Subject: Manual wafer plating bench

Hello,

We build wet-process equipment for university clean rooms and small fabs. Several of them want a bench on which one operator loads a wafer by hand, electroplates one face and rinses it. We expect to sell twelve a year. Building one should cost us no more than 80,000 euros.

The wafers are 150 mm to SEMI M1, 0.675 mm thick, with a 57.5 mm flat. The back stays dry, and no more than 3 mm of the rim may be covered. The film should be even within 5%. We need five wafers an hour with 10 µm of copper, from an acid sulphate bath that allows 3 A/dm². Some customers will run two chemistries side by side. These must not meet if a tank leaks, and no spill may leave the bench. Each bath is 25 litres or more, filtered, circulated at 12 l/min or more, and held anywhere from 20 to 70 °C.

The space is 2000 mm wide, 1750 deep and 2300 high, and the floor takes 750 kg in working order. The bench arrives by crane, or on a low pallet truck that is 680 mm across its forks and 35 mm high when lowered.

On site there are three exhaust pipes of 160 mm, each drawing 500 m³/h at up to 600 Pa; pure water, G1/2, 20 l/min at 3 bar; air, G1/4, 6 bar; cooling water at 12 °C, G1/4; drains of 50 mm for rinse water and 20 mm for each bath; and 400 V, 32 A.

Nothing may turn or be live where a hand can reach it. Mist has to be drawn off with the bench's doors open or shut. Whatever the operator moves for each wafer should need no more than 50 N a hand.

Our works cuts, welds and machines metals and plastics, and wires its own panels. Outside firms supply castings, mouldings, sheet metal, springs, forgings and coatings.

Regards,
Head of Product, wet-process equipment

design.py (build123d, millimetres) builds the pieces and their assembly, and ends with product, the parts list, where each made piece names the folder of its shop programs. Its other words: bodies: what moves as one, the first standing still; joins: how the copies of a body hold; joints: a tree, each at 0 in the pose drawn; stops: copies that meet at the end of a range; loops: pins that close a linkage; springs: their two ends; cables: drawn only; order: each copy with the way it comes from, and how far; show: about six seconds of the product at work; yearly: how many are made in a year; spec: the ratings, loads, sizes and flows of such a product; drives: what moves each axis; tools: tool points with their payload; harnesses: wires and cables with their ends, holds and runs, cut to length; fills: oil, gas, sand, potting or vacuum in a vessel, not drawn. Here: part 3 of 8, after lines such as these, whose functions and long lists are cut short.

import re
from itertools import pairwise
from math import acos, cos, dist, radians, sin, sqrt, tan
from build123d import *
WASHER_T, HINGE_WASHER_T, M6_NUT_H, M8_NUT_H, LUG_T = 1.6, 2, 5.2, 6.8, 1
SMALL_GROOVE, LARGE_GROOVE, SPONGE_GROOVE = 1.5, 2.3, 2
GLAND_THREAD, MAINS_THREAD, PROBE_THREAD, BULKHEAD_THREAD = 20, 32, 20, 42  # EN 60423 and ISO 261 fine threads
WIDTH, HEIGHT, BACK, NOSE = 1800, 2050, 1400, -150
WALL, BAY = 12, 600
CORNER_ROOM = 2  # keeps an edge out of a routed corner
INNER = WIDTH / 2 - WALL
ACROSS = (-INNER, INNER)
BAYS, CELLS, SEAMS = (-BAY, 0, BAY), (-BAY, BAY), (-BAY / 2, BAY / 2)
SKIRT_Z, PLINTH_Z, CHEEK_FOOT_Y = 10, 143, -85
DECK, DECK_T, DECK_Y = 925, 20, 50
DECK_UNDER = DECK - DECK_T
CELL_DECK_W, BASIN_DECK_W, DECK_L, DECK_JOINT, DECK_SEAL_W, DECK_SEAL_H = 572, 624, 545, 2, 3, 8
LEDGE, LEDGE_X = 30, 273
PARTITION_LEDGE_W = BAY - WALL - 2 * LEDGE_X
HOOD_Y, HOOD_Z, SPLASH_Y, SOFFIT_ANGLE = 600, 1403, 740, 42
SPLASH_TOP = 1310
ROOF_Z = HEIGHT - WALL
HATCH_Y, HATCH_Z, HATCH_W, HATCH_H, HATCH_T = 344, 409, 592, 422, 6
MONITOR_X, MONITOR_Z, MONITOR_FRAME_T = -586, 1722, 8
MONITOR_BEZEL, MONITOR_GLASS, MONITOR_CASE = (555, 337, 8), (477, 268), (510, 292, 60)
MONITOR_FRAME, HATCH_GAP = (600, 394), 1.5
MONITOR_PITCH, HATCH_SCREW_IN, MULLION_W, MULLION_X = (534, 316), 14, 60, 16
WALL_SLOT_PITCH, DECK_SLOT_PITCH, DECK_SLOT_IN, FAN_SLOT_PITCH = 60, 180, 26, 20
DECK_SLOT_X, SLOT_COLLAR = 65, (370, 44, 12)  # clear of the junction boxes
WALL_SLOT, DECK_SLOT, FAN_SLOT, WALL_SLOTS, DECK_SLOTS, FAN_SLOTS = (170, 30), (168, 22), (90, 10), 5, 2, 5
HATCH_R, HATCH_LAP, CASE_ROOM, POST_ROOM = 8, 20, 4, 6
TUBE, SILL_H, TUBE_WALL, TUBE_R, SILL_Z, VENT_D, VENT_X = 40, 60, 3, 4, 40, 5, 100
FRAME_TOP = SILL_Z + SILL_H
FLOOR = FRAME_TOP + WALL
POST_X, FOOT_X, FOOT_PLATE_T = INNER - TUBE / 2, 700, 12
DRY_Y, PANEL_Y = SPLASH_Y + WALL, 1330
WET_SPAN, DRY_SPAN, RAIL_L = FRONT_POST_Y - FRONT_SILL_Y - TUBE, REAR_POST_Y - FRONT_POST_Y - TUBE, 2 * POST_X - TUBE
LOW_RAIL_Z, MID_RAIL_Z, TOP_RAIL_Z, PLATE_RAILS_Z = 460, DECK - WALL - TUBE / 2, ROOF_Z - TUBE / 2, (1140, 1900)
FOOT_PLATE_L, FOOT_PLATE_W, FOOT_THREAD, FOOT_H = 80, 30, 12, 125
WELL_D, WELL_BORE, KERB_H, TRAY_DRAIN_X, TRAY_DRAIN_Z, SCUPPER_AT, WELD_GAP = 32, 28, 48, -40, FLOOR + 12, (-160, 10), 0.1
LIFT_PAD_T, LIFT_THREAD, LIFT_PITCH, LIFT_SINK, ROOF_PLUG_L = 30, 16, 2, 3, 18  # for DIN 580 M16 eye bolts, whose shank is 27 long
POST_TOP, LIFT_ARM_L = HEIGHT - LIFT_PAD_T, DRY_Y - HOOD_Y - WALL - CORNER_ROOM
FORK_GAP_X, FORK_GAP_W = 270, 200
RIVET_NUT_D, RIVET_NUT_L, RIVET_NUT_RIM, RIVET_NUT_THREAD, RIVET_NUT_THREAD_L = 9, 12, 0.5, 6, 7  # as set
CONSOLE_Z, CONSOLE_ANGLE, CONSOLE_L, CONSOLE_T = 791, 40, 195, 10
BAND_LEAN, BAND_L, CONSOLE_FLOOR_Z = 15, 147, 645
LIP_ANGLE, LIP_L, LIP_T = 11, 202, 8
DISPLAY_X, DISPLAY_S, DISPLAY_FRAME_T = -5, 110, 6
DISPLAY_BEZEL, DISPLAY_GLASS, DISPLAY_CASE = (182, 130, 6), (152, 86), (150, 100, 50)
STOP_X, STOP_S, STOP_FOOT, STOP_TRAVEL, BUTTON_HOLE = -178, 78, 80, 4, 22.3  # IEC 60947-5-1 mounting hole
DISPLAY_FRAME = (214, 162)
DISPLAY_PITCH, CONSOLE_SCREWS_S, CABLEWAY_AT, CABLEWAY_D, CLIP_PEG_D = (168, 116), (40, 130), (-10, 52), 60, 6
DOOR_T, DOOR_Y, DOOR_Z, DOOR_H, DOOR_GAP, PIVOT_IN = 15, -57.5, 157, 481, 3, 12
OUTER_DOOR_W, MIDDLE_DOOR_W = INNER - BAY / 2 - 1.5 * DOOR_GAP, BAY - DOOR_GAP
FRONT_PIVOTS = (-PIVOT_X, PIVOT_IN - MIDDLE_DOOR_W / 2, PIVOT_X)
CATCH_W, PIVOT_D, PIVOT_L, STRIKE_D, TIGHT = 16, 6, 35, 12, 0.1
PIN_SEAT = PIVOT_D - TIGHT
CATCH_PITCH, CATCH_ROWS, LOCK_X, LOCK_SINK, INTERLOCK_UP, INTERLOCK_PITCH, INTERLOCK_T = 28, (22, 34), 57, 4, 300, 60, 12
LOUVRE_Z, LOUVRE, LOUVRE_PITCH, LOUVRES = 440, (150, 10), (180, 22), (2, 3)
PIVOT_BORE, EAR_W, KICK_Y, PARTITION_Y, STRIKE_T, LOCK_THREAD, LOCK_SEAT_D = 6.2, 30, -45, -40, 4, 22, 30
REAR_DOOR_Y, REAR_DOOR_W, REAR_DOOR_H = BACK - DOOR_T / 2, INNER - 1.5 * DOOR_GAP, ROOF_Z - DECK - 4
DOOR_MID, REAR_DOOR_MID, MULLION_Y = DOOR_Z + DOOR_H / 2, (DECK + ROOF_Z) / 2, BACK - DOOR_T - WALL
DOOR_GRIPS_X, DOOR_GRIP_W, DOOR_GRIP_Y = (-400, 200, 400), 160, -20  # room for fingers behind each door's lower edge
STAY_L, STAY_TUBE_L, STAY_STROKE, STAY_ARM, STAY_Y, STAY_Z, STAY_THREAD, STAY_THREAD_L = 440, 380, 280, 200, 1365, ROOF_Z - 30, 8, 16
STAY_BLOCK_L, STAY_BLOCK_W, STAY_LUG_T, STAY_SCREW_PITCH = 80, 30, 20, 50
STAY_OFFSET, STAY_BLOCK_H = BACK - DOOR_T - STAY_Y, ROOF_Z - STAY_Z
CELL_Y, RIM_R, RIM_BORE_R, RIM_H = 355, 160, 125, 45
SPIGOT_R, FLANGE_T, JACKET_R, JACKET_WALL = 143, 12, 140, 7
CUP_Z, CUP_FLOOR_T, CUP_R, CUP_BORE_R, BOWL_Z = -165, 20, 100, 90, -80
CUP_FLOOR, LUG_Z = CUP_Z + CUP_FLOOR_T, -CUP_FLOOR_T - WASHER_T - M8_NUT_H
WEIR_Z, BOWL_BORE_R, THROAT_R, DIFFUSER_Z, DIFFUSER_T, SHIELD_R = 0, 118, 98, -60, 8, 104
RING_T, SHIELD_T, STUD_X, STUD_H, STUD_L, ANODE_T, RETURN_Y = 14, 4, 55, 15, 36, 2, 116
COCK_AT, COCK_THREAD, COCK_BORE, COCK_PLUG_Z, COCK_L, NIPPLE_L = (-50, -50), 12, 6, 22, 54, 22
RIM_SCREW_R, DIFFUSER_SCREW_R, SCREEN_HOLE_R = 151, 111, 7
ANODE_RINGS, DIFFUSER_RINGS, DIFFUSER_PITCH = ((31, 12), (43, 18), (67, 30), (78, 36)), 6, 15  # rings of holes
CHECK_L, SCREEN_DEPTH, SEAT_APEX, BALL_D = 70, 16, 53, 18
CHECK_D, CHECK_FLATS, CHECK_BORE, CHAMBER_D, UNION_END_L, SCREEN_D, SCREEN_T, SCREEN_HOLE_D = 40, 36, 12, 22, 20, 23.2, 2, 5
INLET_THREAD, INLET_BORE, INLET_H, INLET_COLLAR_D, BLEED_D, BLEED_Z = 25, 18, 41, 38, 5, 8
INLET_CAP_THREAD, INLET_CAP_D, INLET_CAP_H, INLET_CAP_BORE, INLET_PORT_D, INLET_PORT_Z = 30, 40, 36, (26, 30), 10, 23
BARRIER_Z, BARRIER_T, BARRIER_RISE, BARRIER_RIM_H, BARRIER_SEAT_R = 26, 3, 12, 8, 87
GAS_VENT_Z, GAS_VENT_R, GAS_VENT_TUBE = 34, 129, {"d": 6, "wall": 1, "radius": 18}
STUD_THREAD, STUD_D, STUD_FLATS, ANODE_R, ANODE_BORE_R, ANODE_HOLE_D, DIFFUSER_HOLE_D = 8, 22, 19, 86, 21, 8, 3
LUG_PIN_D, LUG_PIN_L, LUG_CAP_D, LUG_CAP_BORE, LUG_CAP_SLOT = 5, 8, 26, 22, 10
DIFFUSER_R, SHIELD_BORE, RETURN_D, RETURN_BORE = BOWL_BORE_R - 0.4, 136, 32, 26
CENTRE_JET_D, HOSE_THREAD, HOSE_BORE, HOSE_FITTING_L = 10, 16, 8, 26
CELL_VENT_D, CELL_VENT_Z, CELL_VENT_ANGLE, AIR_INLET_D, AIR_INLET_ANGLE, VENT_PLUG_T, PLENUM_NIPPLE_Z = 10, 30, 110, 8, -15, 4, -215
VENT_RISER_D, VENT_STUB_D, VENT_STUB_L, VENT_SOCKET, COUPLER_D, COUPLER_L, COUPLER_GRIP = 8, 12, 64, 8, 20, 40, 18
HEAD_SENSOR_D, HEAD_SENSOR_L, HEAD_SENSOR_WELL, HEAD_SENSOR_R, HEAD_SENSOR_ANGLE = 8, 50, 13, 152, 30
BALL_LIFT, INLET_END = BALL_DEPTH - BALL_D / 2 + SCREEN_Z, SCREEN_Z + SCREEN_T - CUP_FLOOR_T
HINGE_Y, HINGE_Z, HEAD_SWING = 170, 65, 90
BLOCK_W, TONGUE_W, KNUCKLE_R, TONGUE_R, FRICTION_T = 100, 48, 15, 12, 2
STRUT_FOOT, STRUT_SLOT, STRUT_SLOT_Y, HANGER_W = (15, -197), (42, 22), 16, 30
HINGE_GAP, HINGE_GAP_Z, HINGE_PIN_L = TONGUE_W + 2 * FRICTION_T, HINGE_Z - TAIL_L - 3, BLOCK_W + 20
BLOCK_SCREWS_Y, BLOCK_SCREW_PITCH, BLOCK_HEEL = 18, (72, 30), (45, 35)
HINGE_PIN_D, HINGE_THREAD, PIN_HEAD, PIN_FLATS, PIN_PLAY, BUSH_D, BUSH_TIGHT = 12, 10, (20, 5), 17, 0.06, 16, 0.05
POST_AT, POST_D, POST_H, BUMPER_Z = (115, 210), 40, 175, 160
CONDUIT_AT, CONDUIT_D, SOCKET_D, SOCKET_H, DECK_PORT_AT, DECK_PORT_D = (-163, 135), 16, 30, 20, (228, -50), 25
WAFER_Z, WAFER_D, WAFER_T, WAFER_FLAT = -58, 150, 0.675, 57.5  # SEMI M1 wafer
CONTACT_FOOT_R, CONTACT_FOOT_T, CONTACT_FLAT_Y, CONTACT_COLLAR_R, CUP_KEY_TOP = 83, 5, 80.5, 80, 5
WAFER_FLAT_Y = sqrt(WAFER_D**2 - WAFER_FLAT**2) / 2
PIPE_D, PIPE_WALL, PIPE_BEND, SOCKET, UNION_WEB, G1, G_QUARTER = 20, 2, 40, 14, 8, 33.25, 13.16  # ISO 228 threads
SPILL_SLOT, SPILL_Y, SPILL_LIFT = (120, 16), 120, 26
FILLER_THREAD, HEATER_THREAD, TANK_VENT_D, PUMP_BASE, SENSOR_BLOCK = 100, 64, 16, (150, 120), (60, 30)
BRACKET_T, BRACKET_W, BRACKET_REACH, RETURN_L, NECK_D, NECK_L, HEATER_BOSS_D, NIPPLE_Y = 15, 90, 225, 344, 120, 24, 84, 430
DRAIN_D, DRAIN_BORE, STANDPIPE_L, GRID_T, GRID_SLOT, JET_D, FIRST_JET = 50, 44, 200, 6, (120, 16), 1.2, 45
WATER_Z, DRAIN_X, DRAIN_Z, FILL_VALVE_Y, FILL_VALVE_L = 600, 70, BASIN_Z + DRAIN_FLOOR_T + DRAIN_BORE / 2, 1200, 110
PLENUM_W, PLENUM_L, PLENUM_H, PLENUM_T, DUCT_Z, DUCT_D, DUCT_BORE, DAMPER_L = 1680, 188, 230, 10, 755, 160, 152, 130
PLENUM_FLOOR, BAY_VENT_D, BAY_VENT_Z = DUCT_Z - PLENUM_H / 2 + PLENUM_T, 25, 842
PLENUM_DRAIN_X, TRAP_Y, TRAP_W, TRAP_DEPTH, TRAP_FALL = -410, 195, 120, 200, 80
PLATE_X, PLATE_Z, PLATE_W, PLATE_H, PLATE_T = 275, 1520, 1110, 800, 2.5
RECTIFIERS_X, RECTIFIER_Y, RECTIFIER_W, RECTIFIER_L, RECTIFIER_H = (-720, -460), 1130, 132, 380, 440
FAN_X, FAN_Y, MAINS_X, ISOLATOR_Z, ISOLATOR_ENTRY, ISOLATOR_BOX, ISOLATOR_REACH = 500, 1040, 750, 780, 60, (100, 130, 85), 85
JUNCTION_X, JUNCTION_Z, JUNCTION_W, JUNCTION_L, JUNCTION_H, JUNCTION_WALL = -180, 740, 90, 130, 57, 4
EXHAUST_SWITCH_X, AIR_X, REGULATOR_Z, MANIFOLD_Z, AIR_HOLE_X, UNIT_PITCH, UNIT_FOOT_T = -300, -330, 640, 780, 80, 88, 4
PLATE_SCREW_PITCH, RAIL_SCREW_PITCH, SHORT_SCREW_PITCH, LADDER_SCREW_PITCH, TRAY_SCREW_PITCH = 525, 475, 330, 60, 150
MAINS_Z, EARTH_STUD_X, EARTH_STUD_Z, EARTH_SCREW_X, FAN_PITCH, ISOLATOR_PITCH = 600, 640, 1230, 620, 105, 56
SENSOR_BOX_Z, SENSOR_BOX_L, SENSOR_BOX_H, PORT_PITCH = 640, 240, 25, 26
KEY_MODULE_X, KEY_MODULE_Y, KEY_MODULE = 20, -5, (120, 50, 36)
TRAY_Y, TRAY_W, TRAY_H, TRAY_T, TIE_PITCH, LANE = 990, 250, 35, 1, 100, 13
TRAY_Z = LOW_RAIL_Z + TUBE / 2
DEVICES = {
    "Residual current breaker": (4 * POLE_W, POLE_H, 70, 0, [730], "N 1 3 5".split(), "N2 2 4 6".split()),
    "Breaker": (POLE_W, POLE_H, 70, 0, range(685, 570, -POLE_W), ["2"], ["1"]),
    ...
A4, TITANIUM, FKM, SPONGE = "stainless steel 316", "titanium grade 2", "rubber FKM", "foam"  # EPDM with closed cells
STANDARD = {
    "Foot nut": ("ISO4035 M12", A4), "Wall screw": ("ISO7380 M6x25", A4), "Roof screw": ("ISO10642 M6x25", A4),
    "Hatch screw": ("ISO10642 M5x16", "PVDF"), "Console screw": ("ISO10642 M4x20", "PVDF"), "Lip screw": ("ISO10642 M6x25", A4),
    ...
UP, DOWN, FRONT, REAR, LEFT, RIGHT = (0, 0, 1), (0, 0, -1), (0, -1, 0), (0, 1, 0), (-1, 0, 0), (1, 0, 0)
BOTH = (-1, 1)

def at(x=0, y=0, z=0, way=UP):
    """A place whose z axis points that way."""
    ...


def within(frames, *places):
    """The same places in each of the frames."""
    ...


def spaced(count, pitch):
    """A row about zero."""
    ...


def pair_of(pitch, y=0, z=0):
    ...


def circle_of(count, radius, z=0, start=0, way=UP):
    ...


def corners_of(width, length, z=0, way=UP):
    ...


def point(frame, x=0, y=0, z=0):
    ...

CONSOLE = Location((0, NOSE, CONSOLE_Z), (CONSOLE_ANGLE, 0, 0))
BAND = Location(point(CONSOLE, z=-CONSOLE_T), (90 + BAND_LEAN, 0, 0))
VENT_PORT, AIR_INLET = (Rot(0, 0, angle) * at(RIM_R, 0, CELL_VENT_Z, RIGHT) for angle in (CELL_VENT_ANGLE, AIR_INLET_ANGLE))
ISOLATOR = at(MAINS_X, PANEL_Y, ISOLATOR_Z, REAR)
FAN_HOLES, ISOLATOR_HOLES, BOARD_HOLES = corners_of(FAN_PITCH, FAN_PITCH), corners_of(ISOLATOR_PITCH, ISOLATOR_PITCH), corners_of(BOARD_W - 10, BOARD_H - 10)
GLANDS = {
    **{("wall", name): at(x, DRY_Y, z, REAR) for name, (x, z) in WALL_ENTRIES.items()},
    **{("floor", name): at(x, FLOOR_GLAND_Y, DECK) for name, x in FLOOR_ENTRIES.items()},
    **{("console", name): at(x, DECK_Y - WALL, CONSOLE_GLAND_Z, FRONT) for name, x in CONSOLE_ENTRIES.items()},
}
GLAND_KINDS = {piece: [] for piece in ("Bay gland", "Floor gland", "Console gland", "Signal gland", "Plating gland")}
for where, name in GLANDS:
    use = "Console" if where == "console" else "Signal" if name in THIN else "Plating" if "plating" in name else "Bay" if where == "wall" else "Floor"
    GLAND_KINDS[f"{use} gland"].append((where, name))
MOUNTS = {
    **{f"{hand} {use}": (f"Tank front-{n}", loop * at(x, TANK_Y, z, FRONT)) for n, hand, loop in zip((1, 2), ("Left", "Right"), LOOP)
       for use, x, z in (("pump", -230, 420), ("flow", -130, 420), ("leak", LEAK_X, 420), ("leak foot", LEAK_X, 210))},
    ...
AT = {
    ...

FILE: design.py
    "Isolator": [ISOLATOR],
    "Isolator handle": [ISOLATOR],
    "Isolator screw": within(within([ISOLATOR], *ISOLATOR_HOLES), at(z=WALL)),
    "Mains gland": [at(MAINS_X, PANEL_Y + WALL, MAINS_Z, REAR), at(MAINS_X, PANEL_Y - ISOLATOR_ENTRY, DECK)],
    **{piece: [GLANDS[key] for key in keys] for piece, keys in GLAND_KINDS.items()},
    "Tie mount": [place for _, place in MOUNTS.values()],
    "Cable tray": (TRAY := [at(0, TRAY_Y, TRAY_Z)]),
    "Tray screw": within(TRAY, *corners_of(2 * POST_X, TRAY_SCREW_PITCH, TRAY_T)),
    "Key module": (KEY_MODULES := [at(x + KEY_MODULE_X + 130 * (not x), KEY_MODULE_Y, CONSOLE_FLOOR_Z + WALL) for x in BAYS]),
    "Key module screw": within(KEY_MODULES, *(at(i * (KEY_MODULE[0] / 2 + 6), -18, 4) for i in BOTH)),
}
# Sockets of the bought units: the plug, and the place of the mouth
PORTS = {
    "Monitor": {"power": ("pluggable 3.81 2", at(200, 60, -MONITOR_CASE[2], DOWN)), "net": ("RJ45", at(200, -100, -MONITOR_CASE[2], DOWN))},
    "Display": {"power": ("pluggable 3.81 2", at(55, -35, -DISPLAY_CASE[2], DOWN)), "net": ("RJ45", at(0, -20, -DISPLAY_CASE[2], DOWN))},
    "Stop switch": {"chain": ("M12 4", at(z=-50, way=DOWN))},
    "Key module": {"keys": ("pluggable 3.81 20", at(0, -10, KEY_MODULE[2])),
                   "in": ("M12 4", at(KEY_MODULE[0] / 2, 5, 22, RIGHT)), "out": ("M12 4", at(-KEY_MODULE[0] / 2, 5, 22, LEFT))},
    "Sensor box": {port: ("M12 4", at(x, 0, SENSOR_BOX_H)) for port, x in enumerate(spaced(8, PORT_PITCH), 1)},
    "Valve manifold": {"coils": ("M12 5", at(0, 45, 56))},
    "Controller": {"net": ("RJ45", at(-45, 15, DEVICES["Controller"][2]))},
    "Network switch": {k + 1: ("RJ45", at(11 - 22 * (k % 2), 24 - 16 * (k // 2), DEVICES["Network switch"][2])) for k in range(8)},
    "Rectifier": {port: (kind, at(x, -RECTIFIER_L / 2, z, FRONT)) for port, kind, x, z in (("mains", "C13", 0, 50), ("enable", "pluggable 3.81 2", 45, 110), ("net", "RJ45", 30, 380))},
}
PANEL_UNITS = ("Black button", "White button", "Yellow button", "Green button", "Buzzer", "Stop switch")
# Screws that go into rivet nuts of the frame: the member, and the thickness that they hold.
FRAME_SCREWS = {"Wall screw": ("Front post", WALL), "Roof screw": ("Roof rail", WALL), "Facility screw": ("Rear post", WALL), "Rear panel screw": ("Rear post", WALL),
                "Tray screw": ("Tray rail", TRAY_T), "Plate screw": ("Plate rail", PLATE_T), "Ladder screw": ("Plate rail", PLATE_T)}
AT["Rivet nut"] = [nut for screw, (_, held) in FRAME_SCREWS.items() for nut in within(AT[screw], at(z=-held))]
AT["Strike screw"], AT["Magnet screw"] = (within(AT[name], at(way=DOWN)) for name in ("Door strike", "Door magnet"))
# Screws whose heads bear on PP stand on washers.
WASHER_OF = {f"{use} screw": f"{use} washer" for use in ("Wall", "Facility", "Rear panel", "Rim", "Hinge block", "Filter", "Dump flange")}
for screw, washer in WASHER_OF.items():
    AT[washer], AT[screw] = AT[screw], within(AT[screw], at(z=WASHER_T))
    STANDARD[washer] = ("ISO7089 " + STANDARD[screw][0].split()[1].split("x")[0], A4)
AT["Button nut"] = within([place for name in PANEL_UNITS for place in AT[name]], at(z=-CONSOLE_T, way=DOWN))

# ---------------------------------------------------------------- features
CUT = Mode.SUBTRACT
CLEARANCE = {3: 3.4, 4: 4.5, 5: 5.5, 6: 6.6, 8: 9}


def span(size):
    return (-size / 2, size / 2)


def block(x, y, z, mode=Mode.ADD):
    """A box between the limits in x, y and z."""
    with Locations((x[0], y[0], z[0])):
        Box(x[1] - x[0], y[1] - y[0], z[1] - z[0], align=Align.MIN, mode=mode)


def boss(d, z0, z1, places=(Location(),), mode=Mode.ADD):
    """A cylinder from z0 to z1 along the axis of each place."""
    with Locations(*within(places, Pos(0, 0, (z0 + z1) / 2))):
        Cylinder(d / 2, z1 - z0, mode=mode)


def bore(d, z0, z1, places=(Location(),)):
    boss(d, z0, z1, places, CUT)


def hexagon(flats, z0, z1, mode=Mode.ADD):
    with BuildSketch(Plane.XY.offset(z0)) as section:
        RegularPolygon(flats / 2, 6, major_radius=False)
    extrude(section.sketch, z1 - z0, mode=mode)


def turn(*profile, mode=Mode.ADD):
    """Revolves the corners (r, z) about z."""
    with BuildSketch(Plane.XZ) as half:
        Polygon(*profile, align=None)
    revolve(half.sketch, Axis.Z, mode=mode)


def plate(thickness, *outline):
    """A flat piece with the corners (x, y)."""
    with BuildSketch() as face:
        Polygon(*outline, align=None)
    extrude(face.sketch, thickness, dir=UP)


def strip(length, *section):
    """One section (y, z), centred along x."""
    with BuildSketch(Plane.YZ) as face:
        Polygon(*section, align=None)
    extrude(face.sketch, length / 2, both=True)


def window(width, height, places=(Location(),), radius=5):
    """Openings with round corners, through a flat piece."""
    with BuildSketch() as openings:
        with Locations(*((p.position.X, p.position.Y) for p in places)):
            RectangleRounded(width, height, radius)
    extrude(openings.sketch, 30, both=True, mode=CUT)


def spanner_flats(across, z0, z1):
    with GridLocations(0, across + 10, 1, 2):
        block(span(2 * across), span(10), (z0, z1), CUT)


def slots(length, width, centres, angle=0):
    """Round-ended slots through a flat piece."""
    with BuildSketch() as openings:
        with Locations(*centres):
            SlotOverall(length, width, rotation=angle)
    extrude(openings.sketch, 30, both=True, mode=CUT)


def seats(part, *names):
    """The places of the named pieces, in the coordinates of the first copy of part."""
    back = AT[part][0].inverse()
    return [back * place for name in names for place in AT[name]]


def standard_sizes(name):
    kind, size = STANDARD[name][0].split()
    return kind, *(float(v) for v in re.findall(r"[\d.]+", size))


def screw_holes(part, *screws):
    """Clearance holes for these screws."""
    for screw in screws:
        kind, d, length = standard_sizes(screw)
        bore(CLEARANCE[d], -length, 0, seats(part, screw))
        if kind == "ISO10642":
            bore(2.24 * d, 0, 1, seats(part, screw))
            with Locations(*seats(part, screw)):
                Cone(d / 2, 1.12 * d, 0.62 * d, align=(Align.CENTER, Align.CENTER, Align.MAX), mode=CUT)


def tapped_holes(part, *screws, spare=3):
    """Threads for these screws, running on past their tips."""
    for screw in screws:
        kind, d, length = standard_sizes(screw)
        bore(d, -length - spare, 0, seats(part, screw))


def face_groove(part, ring, depth, cords=1.3):
    """The groove of an O-ring that is squeezed along its axis."""
    kind, inside, cord = standard_sizes(ring)
    for seat in seats(part, ring)[: len(AT[ring]) // len(AT[part])]:
        with BuildSketch(Plane(seat)) as groove:
            Circle(inside / 2 + cords * cord)
            Circle(inside / 2, mode=CUT)
        extrude(groove.sketch, depth / 2, both=True, mode=CUT)


def pipe_holes(part, d, *pipes):
    """Holes square through a wall, where these pipes cross it."""
    middle = Plane.XY.offset(WALL / 2)
    bore(d, *span(WALL), [Pos(middle.intersect(pipe.z_axis)) for pipe in seats(part, *pipes)])


def steel_tube(height, length):
    """Rectangular hollow section, centred along x."""
    with BuildSketch(Plane.YZ) as section:
        RectangleRounded(TUBE, height, TUBE_R)
        RectangleRounded(TUBE - 2 * TUBE_WALL, height - 2 * TUBE_WALL, TUBE_R - TUBE_WALL, mode=CUT)
    extrude(section.sketch, length / 2, both=True)


def wafer_outline(inset=0):
    """The wafer's edge with its flat, moved inward."""
    with BuildSketch() as outline:
        Circle(WAFER_D / 2 - inset)
        with Locations((0, WAFER_FLAT_Y - inset)):
            Rectangle(WAFER_D, 20, align=(Align.CENTER, Align.MIN), mode=CUT)
    return outline.sketch


def keyed_outline(play=0):
    """The outside of finger ring and contact ring, whose flat keeps them in line with the lip."""
    with BuildSketch() as outline:
        Circle(CONTACT_FOOT_R + play)
        with Locations((0, CONTACT_FLAT_Y + play)):
            Rectangle(WAFER_D, 20, align=(Align.CENTER, Align.MIN), mode=CUT)
    return outline.sketch


def band_back(z):
    """y of the band's inner face at that height."""
    _, top_y, top_z = point(BAND, z=-WALL)
    return top_y + (top_z - z) * tan(radians(BAND_LEAN))


def plain_block(x, y, z):
    with BuildPart() as piece:
        block(x, y, z)
    return piece.part


def plain_tube(d, inside, length):
    with BuildPart() as piece:
        with BuildSketch():
            Circle(d / 2)
            Circle(inside / 2, mode=CUT)
        extrude(amount=length)
    return piece.part


def bent_pipe(*corners, d=PIPE_D, wall=PIPE_WALL, radius=PIPE_BEND):
    """PP pressure pipe, bent hot."""
    with BuildPart() as pipe:
        with BuildLine() as path:
            FilletPolyline(*corners, radius=radius)
        with BuildSketch(Plane(corners[0], z_dir=Vector(corners[1]) - Vector(corners[0]))):
            Circle(d / 2)
            Circle(d / 2 - wall, mode=CUT)
        sweep(path=path.wire())
    return pipe.part


# ---------------------------------------------------------------- steel frame
def make_sill():
    with BuildPart() as sill:
        steel_tube(SILL_H, 2 * INNER)
        bore(FOOT_THREAD + 2, 0, FOOT_PLATE_T + SILL_H, seats("Sill", "Foot plate"))
    return sill.part


def make_wet_bearer():
    with BuildPart() as bearer:
        steel_tube(SILL_H, WET_SPAN)
        bore(VENT_D, -SILL_H, 0)
    return bearer.part


def make_dry_bearer():
    with BuildPart() as bearer:
        steel_tube(SILL_H, DRY_SPAN)
        bore(VENT_D, -SILL_H, 0)
    return bearer.part


def square_member(name, length, *screws):
    with BuildPart() as member:
        steel_tube(TUBE, length)
        bore(VENT_D, -TUBE, 0, [at(VENT_X)])
        bore(RIVET_NUT_D, -RIVET_NUT_L, 0, seats(name, "Rivet nut"))
        with Locations(*seats(name, "Rivet nut")):
            Cone(RIVET_NUT_D / 2, RIVET_NUT_D / 2 + RIVET_NUT_RIM, RIVET_NUT_RIM, align=(Align.CENTER, Align.CENTER, Align.MAX), mode=CUT)
        tapped_holes(name, *screws)
    return member.part


def make_front_post():
    return square_member("Front post", ROOF_Z - FRAME_TOP)


def make_rear_post():
    return square_member("Rear post", POST_TOP - FRAME_TOP)


def make_long_rail():
    return square_member("Long rail", RAIL_L)


def make_plate_rail():
    return square_member("Plate rail", RAIL_L, "Earth screw")  # the earth goes by three threads into the tube itself


def make_roof_rail():
    return square_member("Roof rail", RAIL_L)


def make_side_rail():
    return square_member("Side rail", DRY_SPAN)


def make_tray_rail():
    return square_member("Tray rail", DRY_SPAN)


def make_lifting_arm():
    """Brings a front eye 100 ahead of the centre of mass. Under a spreader it takes 2.3 kN of the dry bench, and is bent with 60 MPa."""
    with BuildPart() as arm:
        steel_tube(TUBE, LIFT_ARM_L)
    return arm.part


def make_lifting_pad():
    """Ends flush with the roof, so that the collar of an eye bolt for 700 kg seats on steel."""
    with BuildPart() as pad:
        block(span(TUBE), span(TUBE), (0, LIFT_PAD_T))
        with Locations(at(z=LIFT_PAD_T)):
            CounterSinkHole(LIFT_THREAD / 2, LIFT_THREAD / 2 + LIFT_SINK, counter_sink_angle=90)
    return pad.part


def make_foot_plate():
    with BuildPart() as pad:
        block(span(FOOT_PLATE_L), span(FOOT_PLATE_W), (0, FOOT_PLATE_T))
        bore(FOOT_THREAD, 0, FOOT_PLATE_T)
    return pad.part


# ---------------------------------------------------------------- cabinet
def side_outline():
    """A side wall with the hood, the rise under the lip, the tapered cheek and the toe space."""
    nose_top = DECK + (DECK_Y - NOSE) * tan(radians(LIP_ANGLE))
    return [(0, SKIRT_Z), (BACK, SKIRT_Z), (BACK, HEIGHT), (HOOD_Y, HEIGHT), (HOOD_Y, DECK), (DECK_Y, DECK),
            (NOSE, nose_top), (NOSE, CONSOLE_Z), (CHEEK_FOOT_Y, PLINTH_Z), (0, PLINTH_Z)]


def make_left_wall():
    with BuildPart() as wall:
        plate(WALL, *side_outline())
        window(HATCH_W, HATCH_H, seats("Left wall", "Hatch frame"), HATCH_R)
    return wall.part


def make_right_wall():
    with BuildPart() as wall:
        plate(WALL, *side_outline())
    return wall.part


def make_hatch_frame():
    with BuildPart() as frame:
        block(span(HATCH_W + 2 * HATCH_LAP), span(HATCH_H + 2 * HATCH_LAP), (0, WALL))
        window(HATCH_W - 4 * HATCH_SCREW_IN, HATCH_H - 4 * HATCH_SCREW_IN)
        tapped_holes("Hatch frame", "Hatch screw")
    return frame.part


def make_hatch_panel():
    with BuildPart() as panel:
        with BuildSketch():
            RectangleRounded(HATCH_W - 2 * HATCH_GAP, HATCH_H - 2 * HATCH_GAP, HATCH_R - 1)
        extrude(amount=HATCH_T)
        screw_holes("Hatch panel", "Hatch screw")
    return panel.part


def make_tray_floor():
    with BuildPart() as floor:
        block(ACROSS, (0, DRY_Y - WALL), (0, WALL))
        bore(WELL_BORE, -WALL, 0, seats("Tray floor", "Foot well"))
    return floor.part


def make_foot_well():
    """Rises above any spill. Through it a hexagon key turns the foot, and a socket locks its nut"""
    return plain_tube(WELL_D, WELL_BORE, KERB_H)


def make_tray_drain():
    """Empties a bay's tray from behind; it is capped, so that a leak reaches the sensor"""
    return plain_tube(PIPE_D, PIPE_D - 2 * PIPE_WALL, BACK - SOCKET - SPLASH_Y)


def make_sensor_block():
    """Holds a leak sensor just over the tray, which takes no screws"""
    with BuildPart() as mount:
        block(span(SENSOR_BLOCK[0]), (0, SENSOR_BLOCK[1]), (0, WALL))
        tapped_holes("Sensor block", "Leak sensor screw", spare=WALL)
    return mount.part


def make_rear_floor():
    """With its kerbs and plinth, the tray under the water joints"""
    with BuildPart() as floor:
        block(span(RAIL_L - 2 * POST_ROOM), (0, PANEL_Y - DRY_Y), (0, WALL))
        bore(WELL_BORE, -WALL, 0, seats("Rear floor", "Foot well"))
    return floor.part


def make_rear_kerb():
    return plain_block(span(WALL), (0, PANEL_Y - DRY_Y), (0, KERB_H))


def make_cabinet_floor():
    """Floor of the dry cabinet; it slides in between the posts"""
    with BuildPart() as floor:
        block(span(RAIL_L - 2 * POST_ROOM), (0, BACK - DRY_Y), (0, WALL))
        block(ACROSS, (PANEL_Y - DRY_Y, BACK - DRY_Y), (0, WALL))
        bore(PIN_SEAT, 0, WALL, seats("Cabinet floor", "Pivot pin"))
        bore(GLAND_THREAD, -WALL, 0, seats("Cabinet floor", "Floor gland", "Signal gland", "Plating gland"))
        bore(MAINS_THREAD, -WALL, 0, seats("Cabinet floor", "Mains gland"))
        tapped_holes("Cabinet floor", "Rectifier screw")
        screw_holes("Cabinet floor", "Mullion screw")
    return floor.part


def make_splash_wall():
    with BuildPart() as wall:
        block(ACROSS, (0, SPLASH_TOP - FLOOR), (0, WALL))
        slots(*WALL_SLOT, [(bay + DECK_SLOT_X + x, DUCT_Z - FLOOR) for bay in BAYS for x in spaced(WALL_SLOTS, WALL_SLOT_PITCH)], 90)  # into the plenum
        bore(GLAND_THREAD, -WALL, 0, seats("Splash wall", "Bay gland", "Signal gland", "Plating gland", "Cooling gland"))
        bore(PIPE_D + 0.4, 0, WALL, [at(0, WATER_Z - FLOOR)])
        pipe_holes("Splash wall", DRAIN_D + 1, "Drain pipe")
        pipe_holes("Splash wall", PIPE_D + WELD_GAP, "Waste pipe", "Tray drain")
        slots(*SPILL_SLOT, [SCUPPER_AT])  # leads a leak in the rear tray to the middle bay's sensor
        bore(BAY_VENT_D, 0, WALL, [at(bay + JUNCTION_X, BAY_VENT_Z - FLOOR) for bay in BAYS])  # airs the bays with 6% of the exhaust
        screw_holes("Splash wall", "Wall screw")
        tapped_holes("Splash wall", "Junction box screw", "Sensor box screw", spare=WALL)
    return wall.part


def make_plinth():
    return plain_block(ACROSS, (0, PLINTH_Z - SKIRT_Z), (0, WALL))


def make_rear_plinth():
    """Through its two gaps the forks of a low pallet truck, 680 wide, come under the sills and the inner bearers"""
    with BuildPart() as plinth:
        block(ACROSS, (0, FLOOR + KERB_H - SKIRT_Z), (0, WALL))
        with Locations(*pair_of(2 * FORK_GAP_X)):
            block(span(FORK_GAP_W), (0, SILL_Z + CORNER_ROOM - SKIRT_Z), (0, WALL), CUT)
        pipe_holes("Rear plinth", PIPE_D + WELD_GAP, "Waste pipe", "Tray drain")
    return plinth.part


def make_kick_ledge():
    """Roofs the toe space; an ear carries each door, and a notch lets the fingers behind it."""
    with BuildPart() as ledge:
        block(ACROSS, (KICK_Y, WALL - CORNER_ROOM), (0, WALL))
        for x in FRONT_PIVOTS:
            block((x - EAR_W / 2, x + EAR_W / 2), (DOOR_Y - DOOR_T / 2, 0), (0, WALL))
        for x in DOOR_GRIPS_X:
            block((x - DOOR_GRIP_W / 2, x + DOOR_GRIP_W / 2), (KICK_Y, DOOR_GRIP_Y), (0, WALL), CUT)
        bore(PIN_SEAT, 0, WALL, seats("Kick ledge", "Pivot pin"))
    return ledge.part


def make_partition():
    sill = PLINTH_Z + WALL
    with BuildPart() as wall:
        plate(WALL, (WALL, FLOOR), (SPLASH_Y, FLOOR), (SPLASH_Y, DECK_UNDER), (DECK_Y, DECK_UNDER),
              (DECK_Y, CONSOLE_FLOOR_Z), (PARTITION_Y, CONSOLE_FLOOR_Z), (PARTITION_Y, sill), (WALL, sill))
        bore(4, 0, WALL, [at(DOOR_Y + DOOR_T / 2 + y, DOOR_MID + z) for y in CATCH_ROWS for z in spaced(2, CATCH_PITCH)])  # M4, for a catch on either face
        slots(*SPILL_SLOT, [(SPILL_Y, FLOOR + SPILL_LIFT)])  # a lost bath of 36 l spreads over all three bays, which hold 50
    return wall.part


def make_soffit():
    run, angle = SPLASH_Y - HOOD_Y, radians(SOFFIT_ANGLE)
    drop = run * tan(angle)
    with BuildPart() as soffit:
        strip(2 * INNER, (0, 0), (run, -drop), (run, WALL / cos(angle) - drop), (WALL / sin(angle), 0))
    return soffit.part


def make_hood_front():
    with BuildPart() as front:
        block(ACROSS, (0, HEIGHT - HOOD_Z), (0, WALL))
        window(MONITOR_CASE[0] + CASE_ROOM, MONITOR_CASE[1] + CASE_ROOM, seats("Hood front", "Monitor"))
        screw_holes("Hood front", "Monitor screw")
    return front.part


def make_monitor_frame():
    with BuildPart() as frame:
        with BuildSketch():
            RectangleRounded(*MONITOR_FRAME, 6)
        extrude(amount=MONITOR_FRAME_T)
        window(MONITOR_CASE[0] + CASE_ROOM, MONITOR_CASE[1] + CASE_ROOM)
        screw_holes("Monitor frame", "Monitor screw")
    return frame.part


def make_roof():
    with BuildPart() as roof:
        block(ACROSS, (0, BACK - HOOD_Y - WALL), (0, WALL))
        slots(*FAN_SLOT, [(fan.position.X, fan.position.Y + y) for fan in seats("Roof", "Fan") for y in spaced(FAN_SLOTS, FAN_SLOT_PITCH)])
        bore(PIN_SEAT, 0, WALL, seats("Roof", "Pivot pin"))
        with Locations(*seats("Roof", "Lifting pad")):
            block(span(TUBE + 2 * CORNER_ROOM), span(TUBE + 2 * CORNER_ROOM), (0, LIFT_PAD_T), CUT)
        screw_holes("Roof", "Roof screw", "Fan screw", "Mullion screw", "Stay screw")
    return roof.part

def make_roof_plug():
    """Takes an eye bolt's place once the bench stands"""
    shank, neck, relief = LIFT_THREAD / 2, LIFT_THREAD / 2 - 1.5, -LIFT_SINK - 2 * LIFT_PITCH
    with BuildPart() as cap:
        turn((0, -ROOF_PLUG_L), (shank - 1, -ROOF_PLUG_L), (shank, 1 - ROOF_PLUG_L), (shank, relief), (neck, relief), (neck, -LIFT_SINK), (shank, -LIFT_SINK), (shank + LIFT_SINK, 0), (0, 0))
        bore(3, -LIFT_SINK, 0, circle_of(2, 4))  # for a pin spanner
    return cap.part


def deck_ledge(name, width):
    with BuildPart() as ledge:
        block(span(width), (0, SPLASH_Y - DECK_Y), (-LEDGE, 0))
        tapped_holes(name, "Deck screw", "Strip screw")
    return ledge.part


def make_wall_ledge():
    return deck_ledge("Wall ledge", LEDGE)


def make_partition_ledge():
    return deck_ledge("Partition ledge", PARTITION_LEDGE_W)


def make_cross_ledge():
    return plain_block((LEDGE / 2 - LEDGE_X, LEDGE_X - PARTITION_LEDGE_W / 2), span(LEDGE), (-LEDGE, 0))


def make_exhaust_strip():
    """The back of the deck, through which the mist is drawn down."""
    with BuildPart() as deck:
        block((1 - INNER, INNER - 1), (-1, SPLASH_Y - HOOD_Y - 1), (0, DECK_T))
        slots(*DECK_SLOT, [(bay + DECK_SLOT_X + x, SPLASH_Y - HOOD_Y - DECK_SLOT_IN) for bay in BAYS for x in spaced(DECK_SLOTS, DECK_SLOT_PITCH)])
        screw_holes("Exhaust strip", "Strip screw")
    return deck.part


def make_slot_collar():
    """Keeps spills out of the exhaust slots, so that the deck drains only into the rinse basin"""
    length, width, height = SLOT_COLLAR
    with BuildPart() as collar:
        with BuildSketch():
            SlotOverall(length, width)
        extrude(amount=height)
        slots(*DECK_SLOT, [(x, 0) for x in spaced(DECK_SLOTS, DECK_SLOT_PITCH)])
    return collar.part


def make_facility_panel():
    """Carries the connections for exhaust, water, cooling, drain, air and mains"""
    name = "Facility panel"
    with BuildPart() as panel:
        block((2 - INNER, INNER - 2), (0, DECK - WALL - LOW_RAIL_Z - 2), (0, WALL))
        bore(DUCT_D + 1, 0, BACK, seats(name, "Exhaust duct"))
        pipe_holes(name, DRAIN_D + 2, "Drain pipe")
        bore(PIPE_D + 2, 0, BACK, within(seats(name, "Plenum drain"), at(z=-TRAP_FALL, way=REAR)))
        bore(HOSE_THREAD, -WALL, 0, seats(name, "Cooling port"))
        bore(BULKHEAD_THREAD, -WALL, 0, seats(name, "Water inlet"))
        bore(MAINS_THREAD, -WALL, 0, seats(name, "Mains gland"))
        bore(14, 0, WALL, seats(name, "Isolator"))
        bore(12, -WALL, 0, within(seats(name, "Air regulator"), at(AIR_HOLE_X)))
        screw_holes(name, "Facility screw", "Isolator screw")
        tapped_holes(name, "Air unit screw", spare=WALL)
    return panel.part


def make_rear_panel():
    with BuildPart() as panel:
        block((2 - INNER, INNER - 2), (0, LOW_RAIL_Z - FLOOR - KERB_H - 2), (0, WALL))
        screw_holes("Rear panel", "Rear panel screw")
    return panel.part


def make_mullion():
    with BuildPart() as mullion:
        block(span(MULLION_W), (0, ROOF_Z - DECK), (0, WALL))
        tapped_holes("Mullion", "Interlock screw", spare=WALL)
        tapped_holes("Mullion", "Mullion screw")
    return mullion.part


# ---------------------------------------------------------------- doors: the origin is the middle of the pivot line
def door_leaf(width, height):
    block((-PIVOT_IN, width - PIVOT_IN), span(DOOR_T), span(height))
    bore(PIVOT_BORE, -PIVOT_L, 0, [at(z=height / 2), at(z=-height / 2, way=DOWN)])  # a pin that is punched on into its hole frees the door


def strike_seat(door, strike, screw):
    bore(STRIKE_D + 0.2, 0, STRIKE_T, seats(door, strike))
    tapped_holes(door, screw, spare=2)


def make_outer_door():
    with BuildPart() as door:
        door_leaf(OUTER_DOOR_W, DOOR_H)
        strike_seat("Outer door", "Door strike", "Strike screw")
    return door.part


def make_middle_door():
    with BuildPart() as door:
        door_leaf(MIDDLE_DOOR_W, DOOR_H)
        strike_seat("Middle door", "Door strike", "Strike screw")
    return door.part


def make_rear_door():
    with BuildPart() as door:
        door_leaf(REAR_DOOR_W, REAR_DOOR_H)
        with BuildSketch(Plane.XZ):
            with Locations(*((REAR_DOOR_W / 2 - PIVOT_IN, j * LOUVRE_Z) for j in BOTH)):
                with GridLocations(*LOUVRE_PITCH, *LOUVRES):
                    SlotOverall(*LOUVRE)
        extrude(amount=DOOR_T, both=True, mode=CUT)
        bore(LOCK_THREAD, -DOOR_T, 0, seats("Rear door", "Lock barrel"))
        bore(LOCK_SEAT_D, 0, LOCK_SINK, seats("Rear door", "Lock barrel"))
        strike_seat("Rear door", "Door magnet", "Magnet screw")
    return door.part


def make_stay_block():
    """Anchors the stay that stops a door short of its neighbour. 100 N at the edge load stay and upper pivot with 510 on a rear door, and 360 on a front door"""
    with BuildPart() as anchor:
        block(span(STAY_BLOCK_L), span(STAY_BLOCK_W), (0, STAY_BLOCK_H))
        bore(STAY_THREAD, 0, STAY_BLOCK_H)
        tapped_holes("Stay block", "Stay screw")
    return anchor.part


def make_stay_lug():
    with BuildPart() as lug:
        block(span(STAY_BLOCK_L), span(2 * STAY_OFFSET), (0, STAY_LUG_T))
        bore(STAY_THREAD, 0, STAY_LUG_T)
    return lug.part


# ---------------------------------------------------------------- console
def make_console_floor():
    back = DECK_Y - CORNER_ROOM
    with BuildPart() as floor:
        strip(2 * INNER, (band_back(CONSOLE_FLOOR_Z), 0), (back, 0), (back, WALL), (band_back(CONSOLE_FLOOR_Z + WALL), WALL))
        bore(PIN_SEAT, 0, WALL, seats("Console floor", "Pivot pin"))
        tapped_holes("Console floor", "Key module screw", spare=WALL)
        screw_holes("Console floor", "Stay screw")
    return floor.part


def make_console_back():
    with BuildPart() as wall:
        block(ACROSS, (0, DECK_UNDER - CONSOLE_FLOOR_Z - WALL), (0, WALL))
        bore(GLAND_THREAD, -WALL, 0, seats("Console back", "Console gland"))
    return wall.part


def make_console_rib():
    """Carries the plate, and props the rail against a lean on the lip"""
    top = (DECK_UNDER - BAND.position.Z) / sin(radians(CONSOLE_ANGLE))
    slope = [point(BAND, z=-WALL), point(CONSOLE, 0, 14, -CONSOLE_T), point(CONSOLE, 0, top, -CONSOLE_T)]
    slope = [(y, z - CONSOLE_FLOOR_Z) for x, y, z in slope]
    with BuildPart() as rib:
        plate(WALL, (band_back(CONSOLE_FLOOR_Z + WALL), WALL), *slope, (DECK_Y - WALL, slope[-1][1]), (DECK_Y - WALL, WALL))
        bore(CABLEWAY_D, 0, WALL, [at(*CABLEWAY_AT)])
        tapped_holes("Console rib", "Console screw")
    return rib.part


def make_console_rail():
    """Closes the console's top and carries the lip."""
    with BuildPart() as rail:
        strip(2 * INNER, (10, 0), (DECK_Y, 0), (DECK_Y, DECK_T), (0, DECK_T + DECK_Y * tan(radians(LIP_ANGLE))), (0, 12))
        tapped_holes("Console rail", "Lip screw")
    return rail.part


def make_band():
    return plain_block(ACROSS, (-BAND_L, 0), (-WALL, 0))


def make_console_plate():
    name = "Console plate"
    with BuildPart() as panel:
        block((1 - INNER, INNER - 1), (0, CONSOLE_L), (-CONSOLE_T, 0))
        window(DISPLAY_CASE[0] + CASE_ROOM, DISPLAY_CASE[1] + CASE_ROOM, seats(name, "Display"))
        bore(BUTTON_HOLE, -CONSOLE_T, 0, seats(name, *PANEL_UNITS))
        bore(CLIP_PEG_D, -CONSOLE_T, 0, seats(name, "Stylus clip"))
        screw_holes(name, "Console screw", "Display screw")
    return panel.part


def make_display_frame():
    with BuildPart() as frame:
        with BuildSketch():
            RectangleRounded(*DISPLAY_FRAME, 5)
        extrude(amount=DISPLAY_FRAME_T)
        window(DISPLAY_CASE[0] + CASE_ROOM, DISPLAY_CASE[1] + CASE_ROOM)
        screw_holes("Display frame", "Display screw")
    return frame.part


def make_splash_lip():
    """Clear shield over the controls, which drains back onto the deck. Its edges are scraped round by hand"""
    with BuildPart() as lip:
        block(span(WIDTH), (-LIP_L, 0), (0, LIP_T))
        fillet(lip.edges().filter_by(Axis.Z).group_by(Axis.Y)[0], 5)
        screw_holes("Splash lip", "Lip screw")
    return lip.part


# ---------------------------------------------------------------- fountain cell
def deck_plate(name, width):
    front = DECK_Y + DECK_JOINT - CELL_Y
    block(span(width), (front, front + DECK_L), (-DECK_T, 0))
    screw_holes(name, "Deck screw")


def make_cell_deck():
    with BuildPart() as deck:
        deck_plate("Cell deck", CELL_DECK_W)
        bore(2 * SPIGOT_R + 0.6, -DECK_T, 0)
        bore(DECK_PORT_D, -DECK_T, 0, [at(*DECK_PORT_AT)])
        bore(GLAND_THREAD, -DECK_T, 0, [at(*CONDUIT_AT)])
        bore(POST_D, -DECK_T, 0, [at(*POST_AT)])
        bore(HEAD_SENSOR_WELL, -2 * HEAD_SENSOR_L, 0, seats("Cell deck", "Head sensor"))
        bore(VENT_STUB_D + 1, 0, VENT_STUB_L, seats("Cell deck", "Vent stub"))
        slots(*STRUT_SLOT, [(0, HINGE_Y + STRUT_SLOT_Y)], 90)
        screw_holes("Cell deck", "Rim screw", "Hinge block screw")
    return deck.part


def make_cell_rim():
    """Air comes in and leaves 30 above the weir. At 100 Pa, 1 m3/h sweeps the anode's 4.5 l/h of oxygen and its mist from under the shut lid"""
    throat = JACKET_R - JACKET_WALL
    with BuildPart() as rim:
        turn((RIM_BORE_R, RIM_H), (RIM_R, RIM_H), (RIM_R, 0), (SPIGOT_R, 0), (SPIGOT_R, -DECK_T), (throat, -DECK_T), (throat, 5), (RIM_BORE_R, 20))
        chamfer(rim.edges().group_by(Axis.Z)[-1], 2)
        tapped_holes("Cell rim", "Rim screw")
        bore(HEAD_SENSOR_D, -HEAD_SENSOR_L, 1, seats("Cell rim", "Head sensor"))  # M8 x 1
        bore(AIR_INLET_D, RIM_BORE_R - RIM_R - 1, 0, [AIR_INLET])
        bore(CELL_VENT_D, RIM_BORE_R - RIM_R - 1, 0, [VENT_PORT])
        bore(VENT_RISER_D, VENT_SOCKET - CELL_VENT_Z, 0, seats("Cell rim", "Vent stub"))
        bore(VENT_STUB_D, 0, VENT_SOCKET, seats("Cell rim", "Vent stub"))
        with Locations(*seats("Cell rim", "Vent stub")):
            Cone(VENT_RISER_D / 2, VENT_STUB_D / 2, 0.3 * (VENT_STUB_D - VENT_RISER_D), align=(Align.CENTER, Align.CENTER, Align.MAX), mode=CUT)  # the drill's point
    return rim.part


def make_vent_plug():
    """Welded in and scraped flush, it closes the outer end of the rim's cross hole"""
    with BuildPart() as plug:
        boss(CELL_VENT_D, 0, VENT_PLUG_T)
    return plug.part


def make_vent_stub():
    """Fused into the rim, it leads the cell's air down through deck and flange; from there a hose falls to the exhaust shaft"""
    return plain_tube(VENT_STUB_D, VENT_RISER_D, VENT_STUB_L)


def make_cell_flange():
    with BuildPart() as flange:
        boss(2 * RIM_R + 4, -FLANGE_T, 0)
        bore(2 * (JACKET_R - JACKET_WALL), -FLANGE_T, 0)
        face_groove("Cell flange", "Rim O-ring", LARGE_GROOVE)
        screw_holes("Cell flange", "Rim screw")
        bore(HEAD_SENSOR_WELL, -2 * HEAD_SENSOR_L, 0, seats("Cell flange", "Head sensor"))
        bore(VENT_STUB_D + 1, 0, VENT_STUB_L, seats("Cell flange", "Vent stub"))
    return flange.part


def make_cell_jacket():
    """Outer wall of the return channel"""
    return plain_tube(2 * JACKET_R, 2 * (JACKET_R - JACKET_WALL), -DECK_T - FLANGE_T - CUP_FLOOR)


def make_anode_cup():
    """Its foot is also the floor of the return channel"""
    top = BOWL_Z - CUP_Z
    with BuildPart() as cup:
        boss(2 * JACKET_R, 0, CUP_FLOOR_T)
        boss(2 * CUP_R, 0, top)
        bore(2 * BARRIER_SEAT_R, CUP_FLOOR_T, top)
        bore(2 * CUP_BORE_R, CUP_FLOOR_T + BARRIER_Z + BARRIER_RISE, top)
        bore(INLET_THREAD + 0.2, 0, CUP_FLOOR_T)
        bore(GAS_VENT_TUBE["d"], -JACKET_R, JACKET_R, [at(z=CUP_FLOOR_T + GAS_VENT_Z, way=RIGHT)])
        bore(STUD_THREAD + 0.2, -CUP_FLOOR_T, 0, seats("Anode cup", "Anode stud"))
        bore(RETURN_BORE, 0, CUP_FLOOR_T, [at(0, RETURN_Y)])
        bore(RETURN_D, 0, SOCKET, [at(0, RETURN_Y)])
        bore(COCK_THREAD, -CUP_FLOOR_T, 0, seats("Anode cup", "Cell cock"))  # M12 x 1.5
        face_groove("Anode cup", "Inlet O-ring", SMALL_GROOVE)
        face_groove("Anode cup", "Stud O-ring", SMALL_GROOVE)
    return cup.part


def make_bowl():
    """The bath wells up in it and spills over its edge"""
    weir, seat = WEIR_Z - BOWL_Z, DIFFUSER_Z - BOWL_Z
    outside = BOWL_BORE_R + 7
    with BuildPart() as bowl:
        turn((CUP_BORE_R, 0), (CUP_R, 0), (outside, 12), (outside, weir - 12), (BOWL_BORE_R + 3, weir), (BOWL_BORE_R, weir),
             (BOWL_BORE_R, seat), (THROAT_R, seat), (CUP_BORE_R, 4))
        tapped_holes("Bowl", "Diffuser screw")
    return bowl.part


def make_inlet_tube():
    """Rises through the anode, under which it bleeds a tenth of the flow"""
    with BuildPart() as tube:
        boss(INLET_THREAD, INLET_END, 0)
        boss(INLET_CAP_THREAD, 0, INLET_H)
        rims = tube.edges().sort_by(Axis.Z)
        chamfer([rims[0], rims[-1]], 1)
        boss(INLET_COLLAR_D, 0, BARRIER_Z)
        bore(INLET_BORE, INLET_END, INLET_H)
        bore(BLEED_D, *span(INLET_CAP_D), [at(z=BLEED_Z, way=REAR)])
    return tube.part


def make_inlet_cap():
    """Clamps the barrier on the inlet tube, and turns the jet sideways"""
    chamber_d, chamber_h = INLET_CAP_BORE
    with BuildPart() as cap:
        boss(INLET_CAP_D, 0, INLET_CAP_H)
        chamfer(cap.edges().sort_by(Axis.Z)[-1], 2)
        bore(chamber_d, 0, chamber_h)
        bore(INLET_CAP_THREAD, 0, INLET_H - BARRIER_Z + 1)
        bore(INLET_PORT_D, *span(INLET_CAP_D + 2), [at(z=INLET_PORT_Z, way=way) for way in (RIGHT, REAR)])
    return cap.part


def make_anode_barrier():
    """Porous sintered polyethylene: the current passes, and the anode's gas slides up its cone to the vent tubes"""
    inside, hub, rim, top = INLET_CAP_THREAD / 2 + 0.1, INLET_CAP_D / 2, CUP_BORE_R - 0.3, BARRIER_RISE + BARRIER_RIM_H
    with BuildPart() as barrier:
        turn((inside, 0), (hub, 0), (BARRIER_SEAT_R, BARRIER_RISE), (rim, BARRIER_RISE), (rim, top),
             (rim - BARRIER_T, top), (rim - BARRIER_T, BARRIER_RISE + BARRIER_T), (hub, BARRIER_T), (inside, BARRIER_T))
    return barrier.part


def vent_tube_path():
    reach = GAS_VENT_R - BARRIER_SEAT_R
    return [(0, 0, 0), (reach, 0, 0), (reach, 0, WEIR_Z + 2 - CUP_FLOOR - GAS_VENT_Z)]


def make_vent_tube():
    """Ends above the weir, so that the cell stays full when the pump stops"""
    return bent_pipe(*vent_tube_path(), **GAS_VENT_TUBE)


def make_anode_stud():
    with BuildPart() as stud:
        boss(STUD_THREAD, -STUD_L, 0)
        chamfer(stud.edges().sort_by(Axis.Z)[0], 1)
        boss(LUG_PIN_D, -STUD_L - LUG_PIN_L, -STUD_L)  # holds the lug's cap
        boss(STUD_D, 0, STUD_H)
        spanner_flats(STUD_FLATS, STUD_H - 8, STUD_H)
        tapped_holes("Anode stud", "Anode screw")
    return stud.part


def make_lug_cap():
    """Covers the live lug. The wire leaves to the rear, by a slot too narrow for a finger"""
    floor = CUP_FLOOR_T - STUD_L - 1
    with BuildPart() as cap:
        boss(LUG_CAP_D, floor - LUG_PIN_L - 2, -1)
        bore(LUG_CAP_BORE, floor, -1)
        bore(LUG_PIN_D - TIGHT, floor - LUG_PIN_L, floor)
        block(span(LUG_CAP_SLOT), (0, LUG_CAP_D), (floor, -1), CUT)
    return cap.part


def make_anode():
    """Perforated titanium, platinised"""
    with BuildPart() as anode:
        with BuildSketch():
            Circle(ANODE_R)
            Circle(ANODE_BORE_R, mode=CUT)
            for radius, count in ANODE_RINGS:
                with PolarLocations(radius, count):
                    Circle(ANODE_HOLE_D / 2, mode=CUT)
        extrude(amount=ANODE_T)
        screw_holes("Anode", "Anode screw")
    return anode.part


def make_diffuser():
    with BuildPart() as diffuser:
        with BuildSketch():
            Circle(DIFFUSER_R)
            Circle(CENTRE_JET_D / 2, mode=CUT)  # its jet of 0.26 m/s drives the last bubble off the middle of the turning wafer
            for k in range(1, DIFFUSER_RINGS + 1):
                with PolarLocations(DIFFUSER_PITCH * k, 6 * k):
                    Circle(DIFFUSER_HOLE_D / 2, mode=CUT)
        extrude(amount=DIFFUSER_T)
        screw_holes("Diffuser", "Diffuser screw")
    return diffuser.part


def make_diffuser_ring():
    """Holds the diffuser down, and seats the field shield"""
    inside, outside, seat = THROAT_R, DIFFUSER_R, RING_T - SHIELD_T
    with BuildPart() as ring:
        turn((inside, 0), (outside, 0), (outside, RING_T), (SHIELD_R + 0.3, RING_T), (SHIELD_R + 0.3, seat), (inside, seat))
        screw_holes("Diffuser ring", "Diffuser screw")
    return ring.part


def make_field_shield():
    """Keeps the wafer's edge from plating thick. Shield and holder are changed with the wafer's size; those for 150 are drawn"""
    return plain_tube(2 * SHIELD_R, SHIELD_BORE, SHIELD_T)


def make_check_valve_body():
    """Screws onto the inlet tube as its nut, and seals under the anode cup; ISO 228 G1 union end below"""
    shoulder, chamber = UNION_END_L - CHECK_L, CHAMBER_D / 2
    with BuildPart() as body:
        boss(G1, -CHECK_L, shoulder)
        chamfer(body.edges().sort_by(Axis.Z)[0], 1.5)
        boss(CHECK_D, shoulder, 0)
        bore(CHECK_BORE, -CHECK_L, 0)
        turn((0, -SEAT_APEX), (chamber, chamber - SEAT_APEX), (chamber, 0), (0, 0), mode=CUT)  # ball chamber and seat
        bore(INLET_THREAD, -SCREEN_DEPTH, 0)
        face_groove("Check valve body", "Check O-ring", SMALL_GROOVE)
        spanner_flats(CHECK_FLATS, shoulder, shoulder + 14)
    return body.part


def make_return_pipe():
    """Takes 15 l/min with the bath 31 over its mouth, which is 145 under the weir"""
    return plain_tube(RETURN_D, RETURN_BORE, RETURN_L)


def make_check_screen():
    """Welded on the end of the inlet tube, it stops the ball"""
    with BuildPart() as screen:
        boss(SCREEN_D, 0, SCREEN_T)
        bore(SCREEN_HOLE_D, 0, SCREEN_T, circle_of(6, SCREEN_HOLE_R))
    return screen.part


# ---------------------------------------------------------------- head hinge
def make_hinge_block():
    with BuildPart() as hinge:
        with BuildSketch(Plane.YZ) as cheek:
            with BuildLine():
                knuckle = CenterArc((0, HINGE_Z), KNUCKLE_R, 40, 200)
                Polyline(knuckle @ 1, ((knuckle @ 1).X, 0), (BLOCK_HEEL[0], 0), BLOCK_HEEL, knuckle @ 0)
            make_face()
            fillet(cheek.vertices().sort_by_distance(knuckle @ 1)[0], 11)
        extrude(amount=BLOCK_W / 2, both=True)
        block(span(HINGE_GAP), span(BLOCK_W), (HINGE_GAP_Z, 2 * HINGE_Z), CUT)
        bore(BUSH_D, *span(BLOCK_W), [at(z=HINGE_Z, way=RIGHT)])
        slots(*STRUT_SLOT, [(0, STRUT_SLOT_Y)], 90)
        tapped_holes("Hinge block", "Hinge block screw")
    return hinge.part
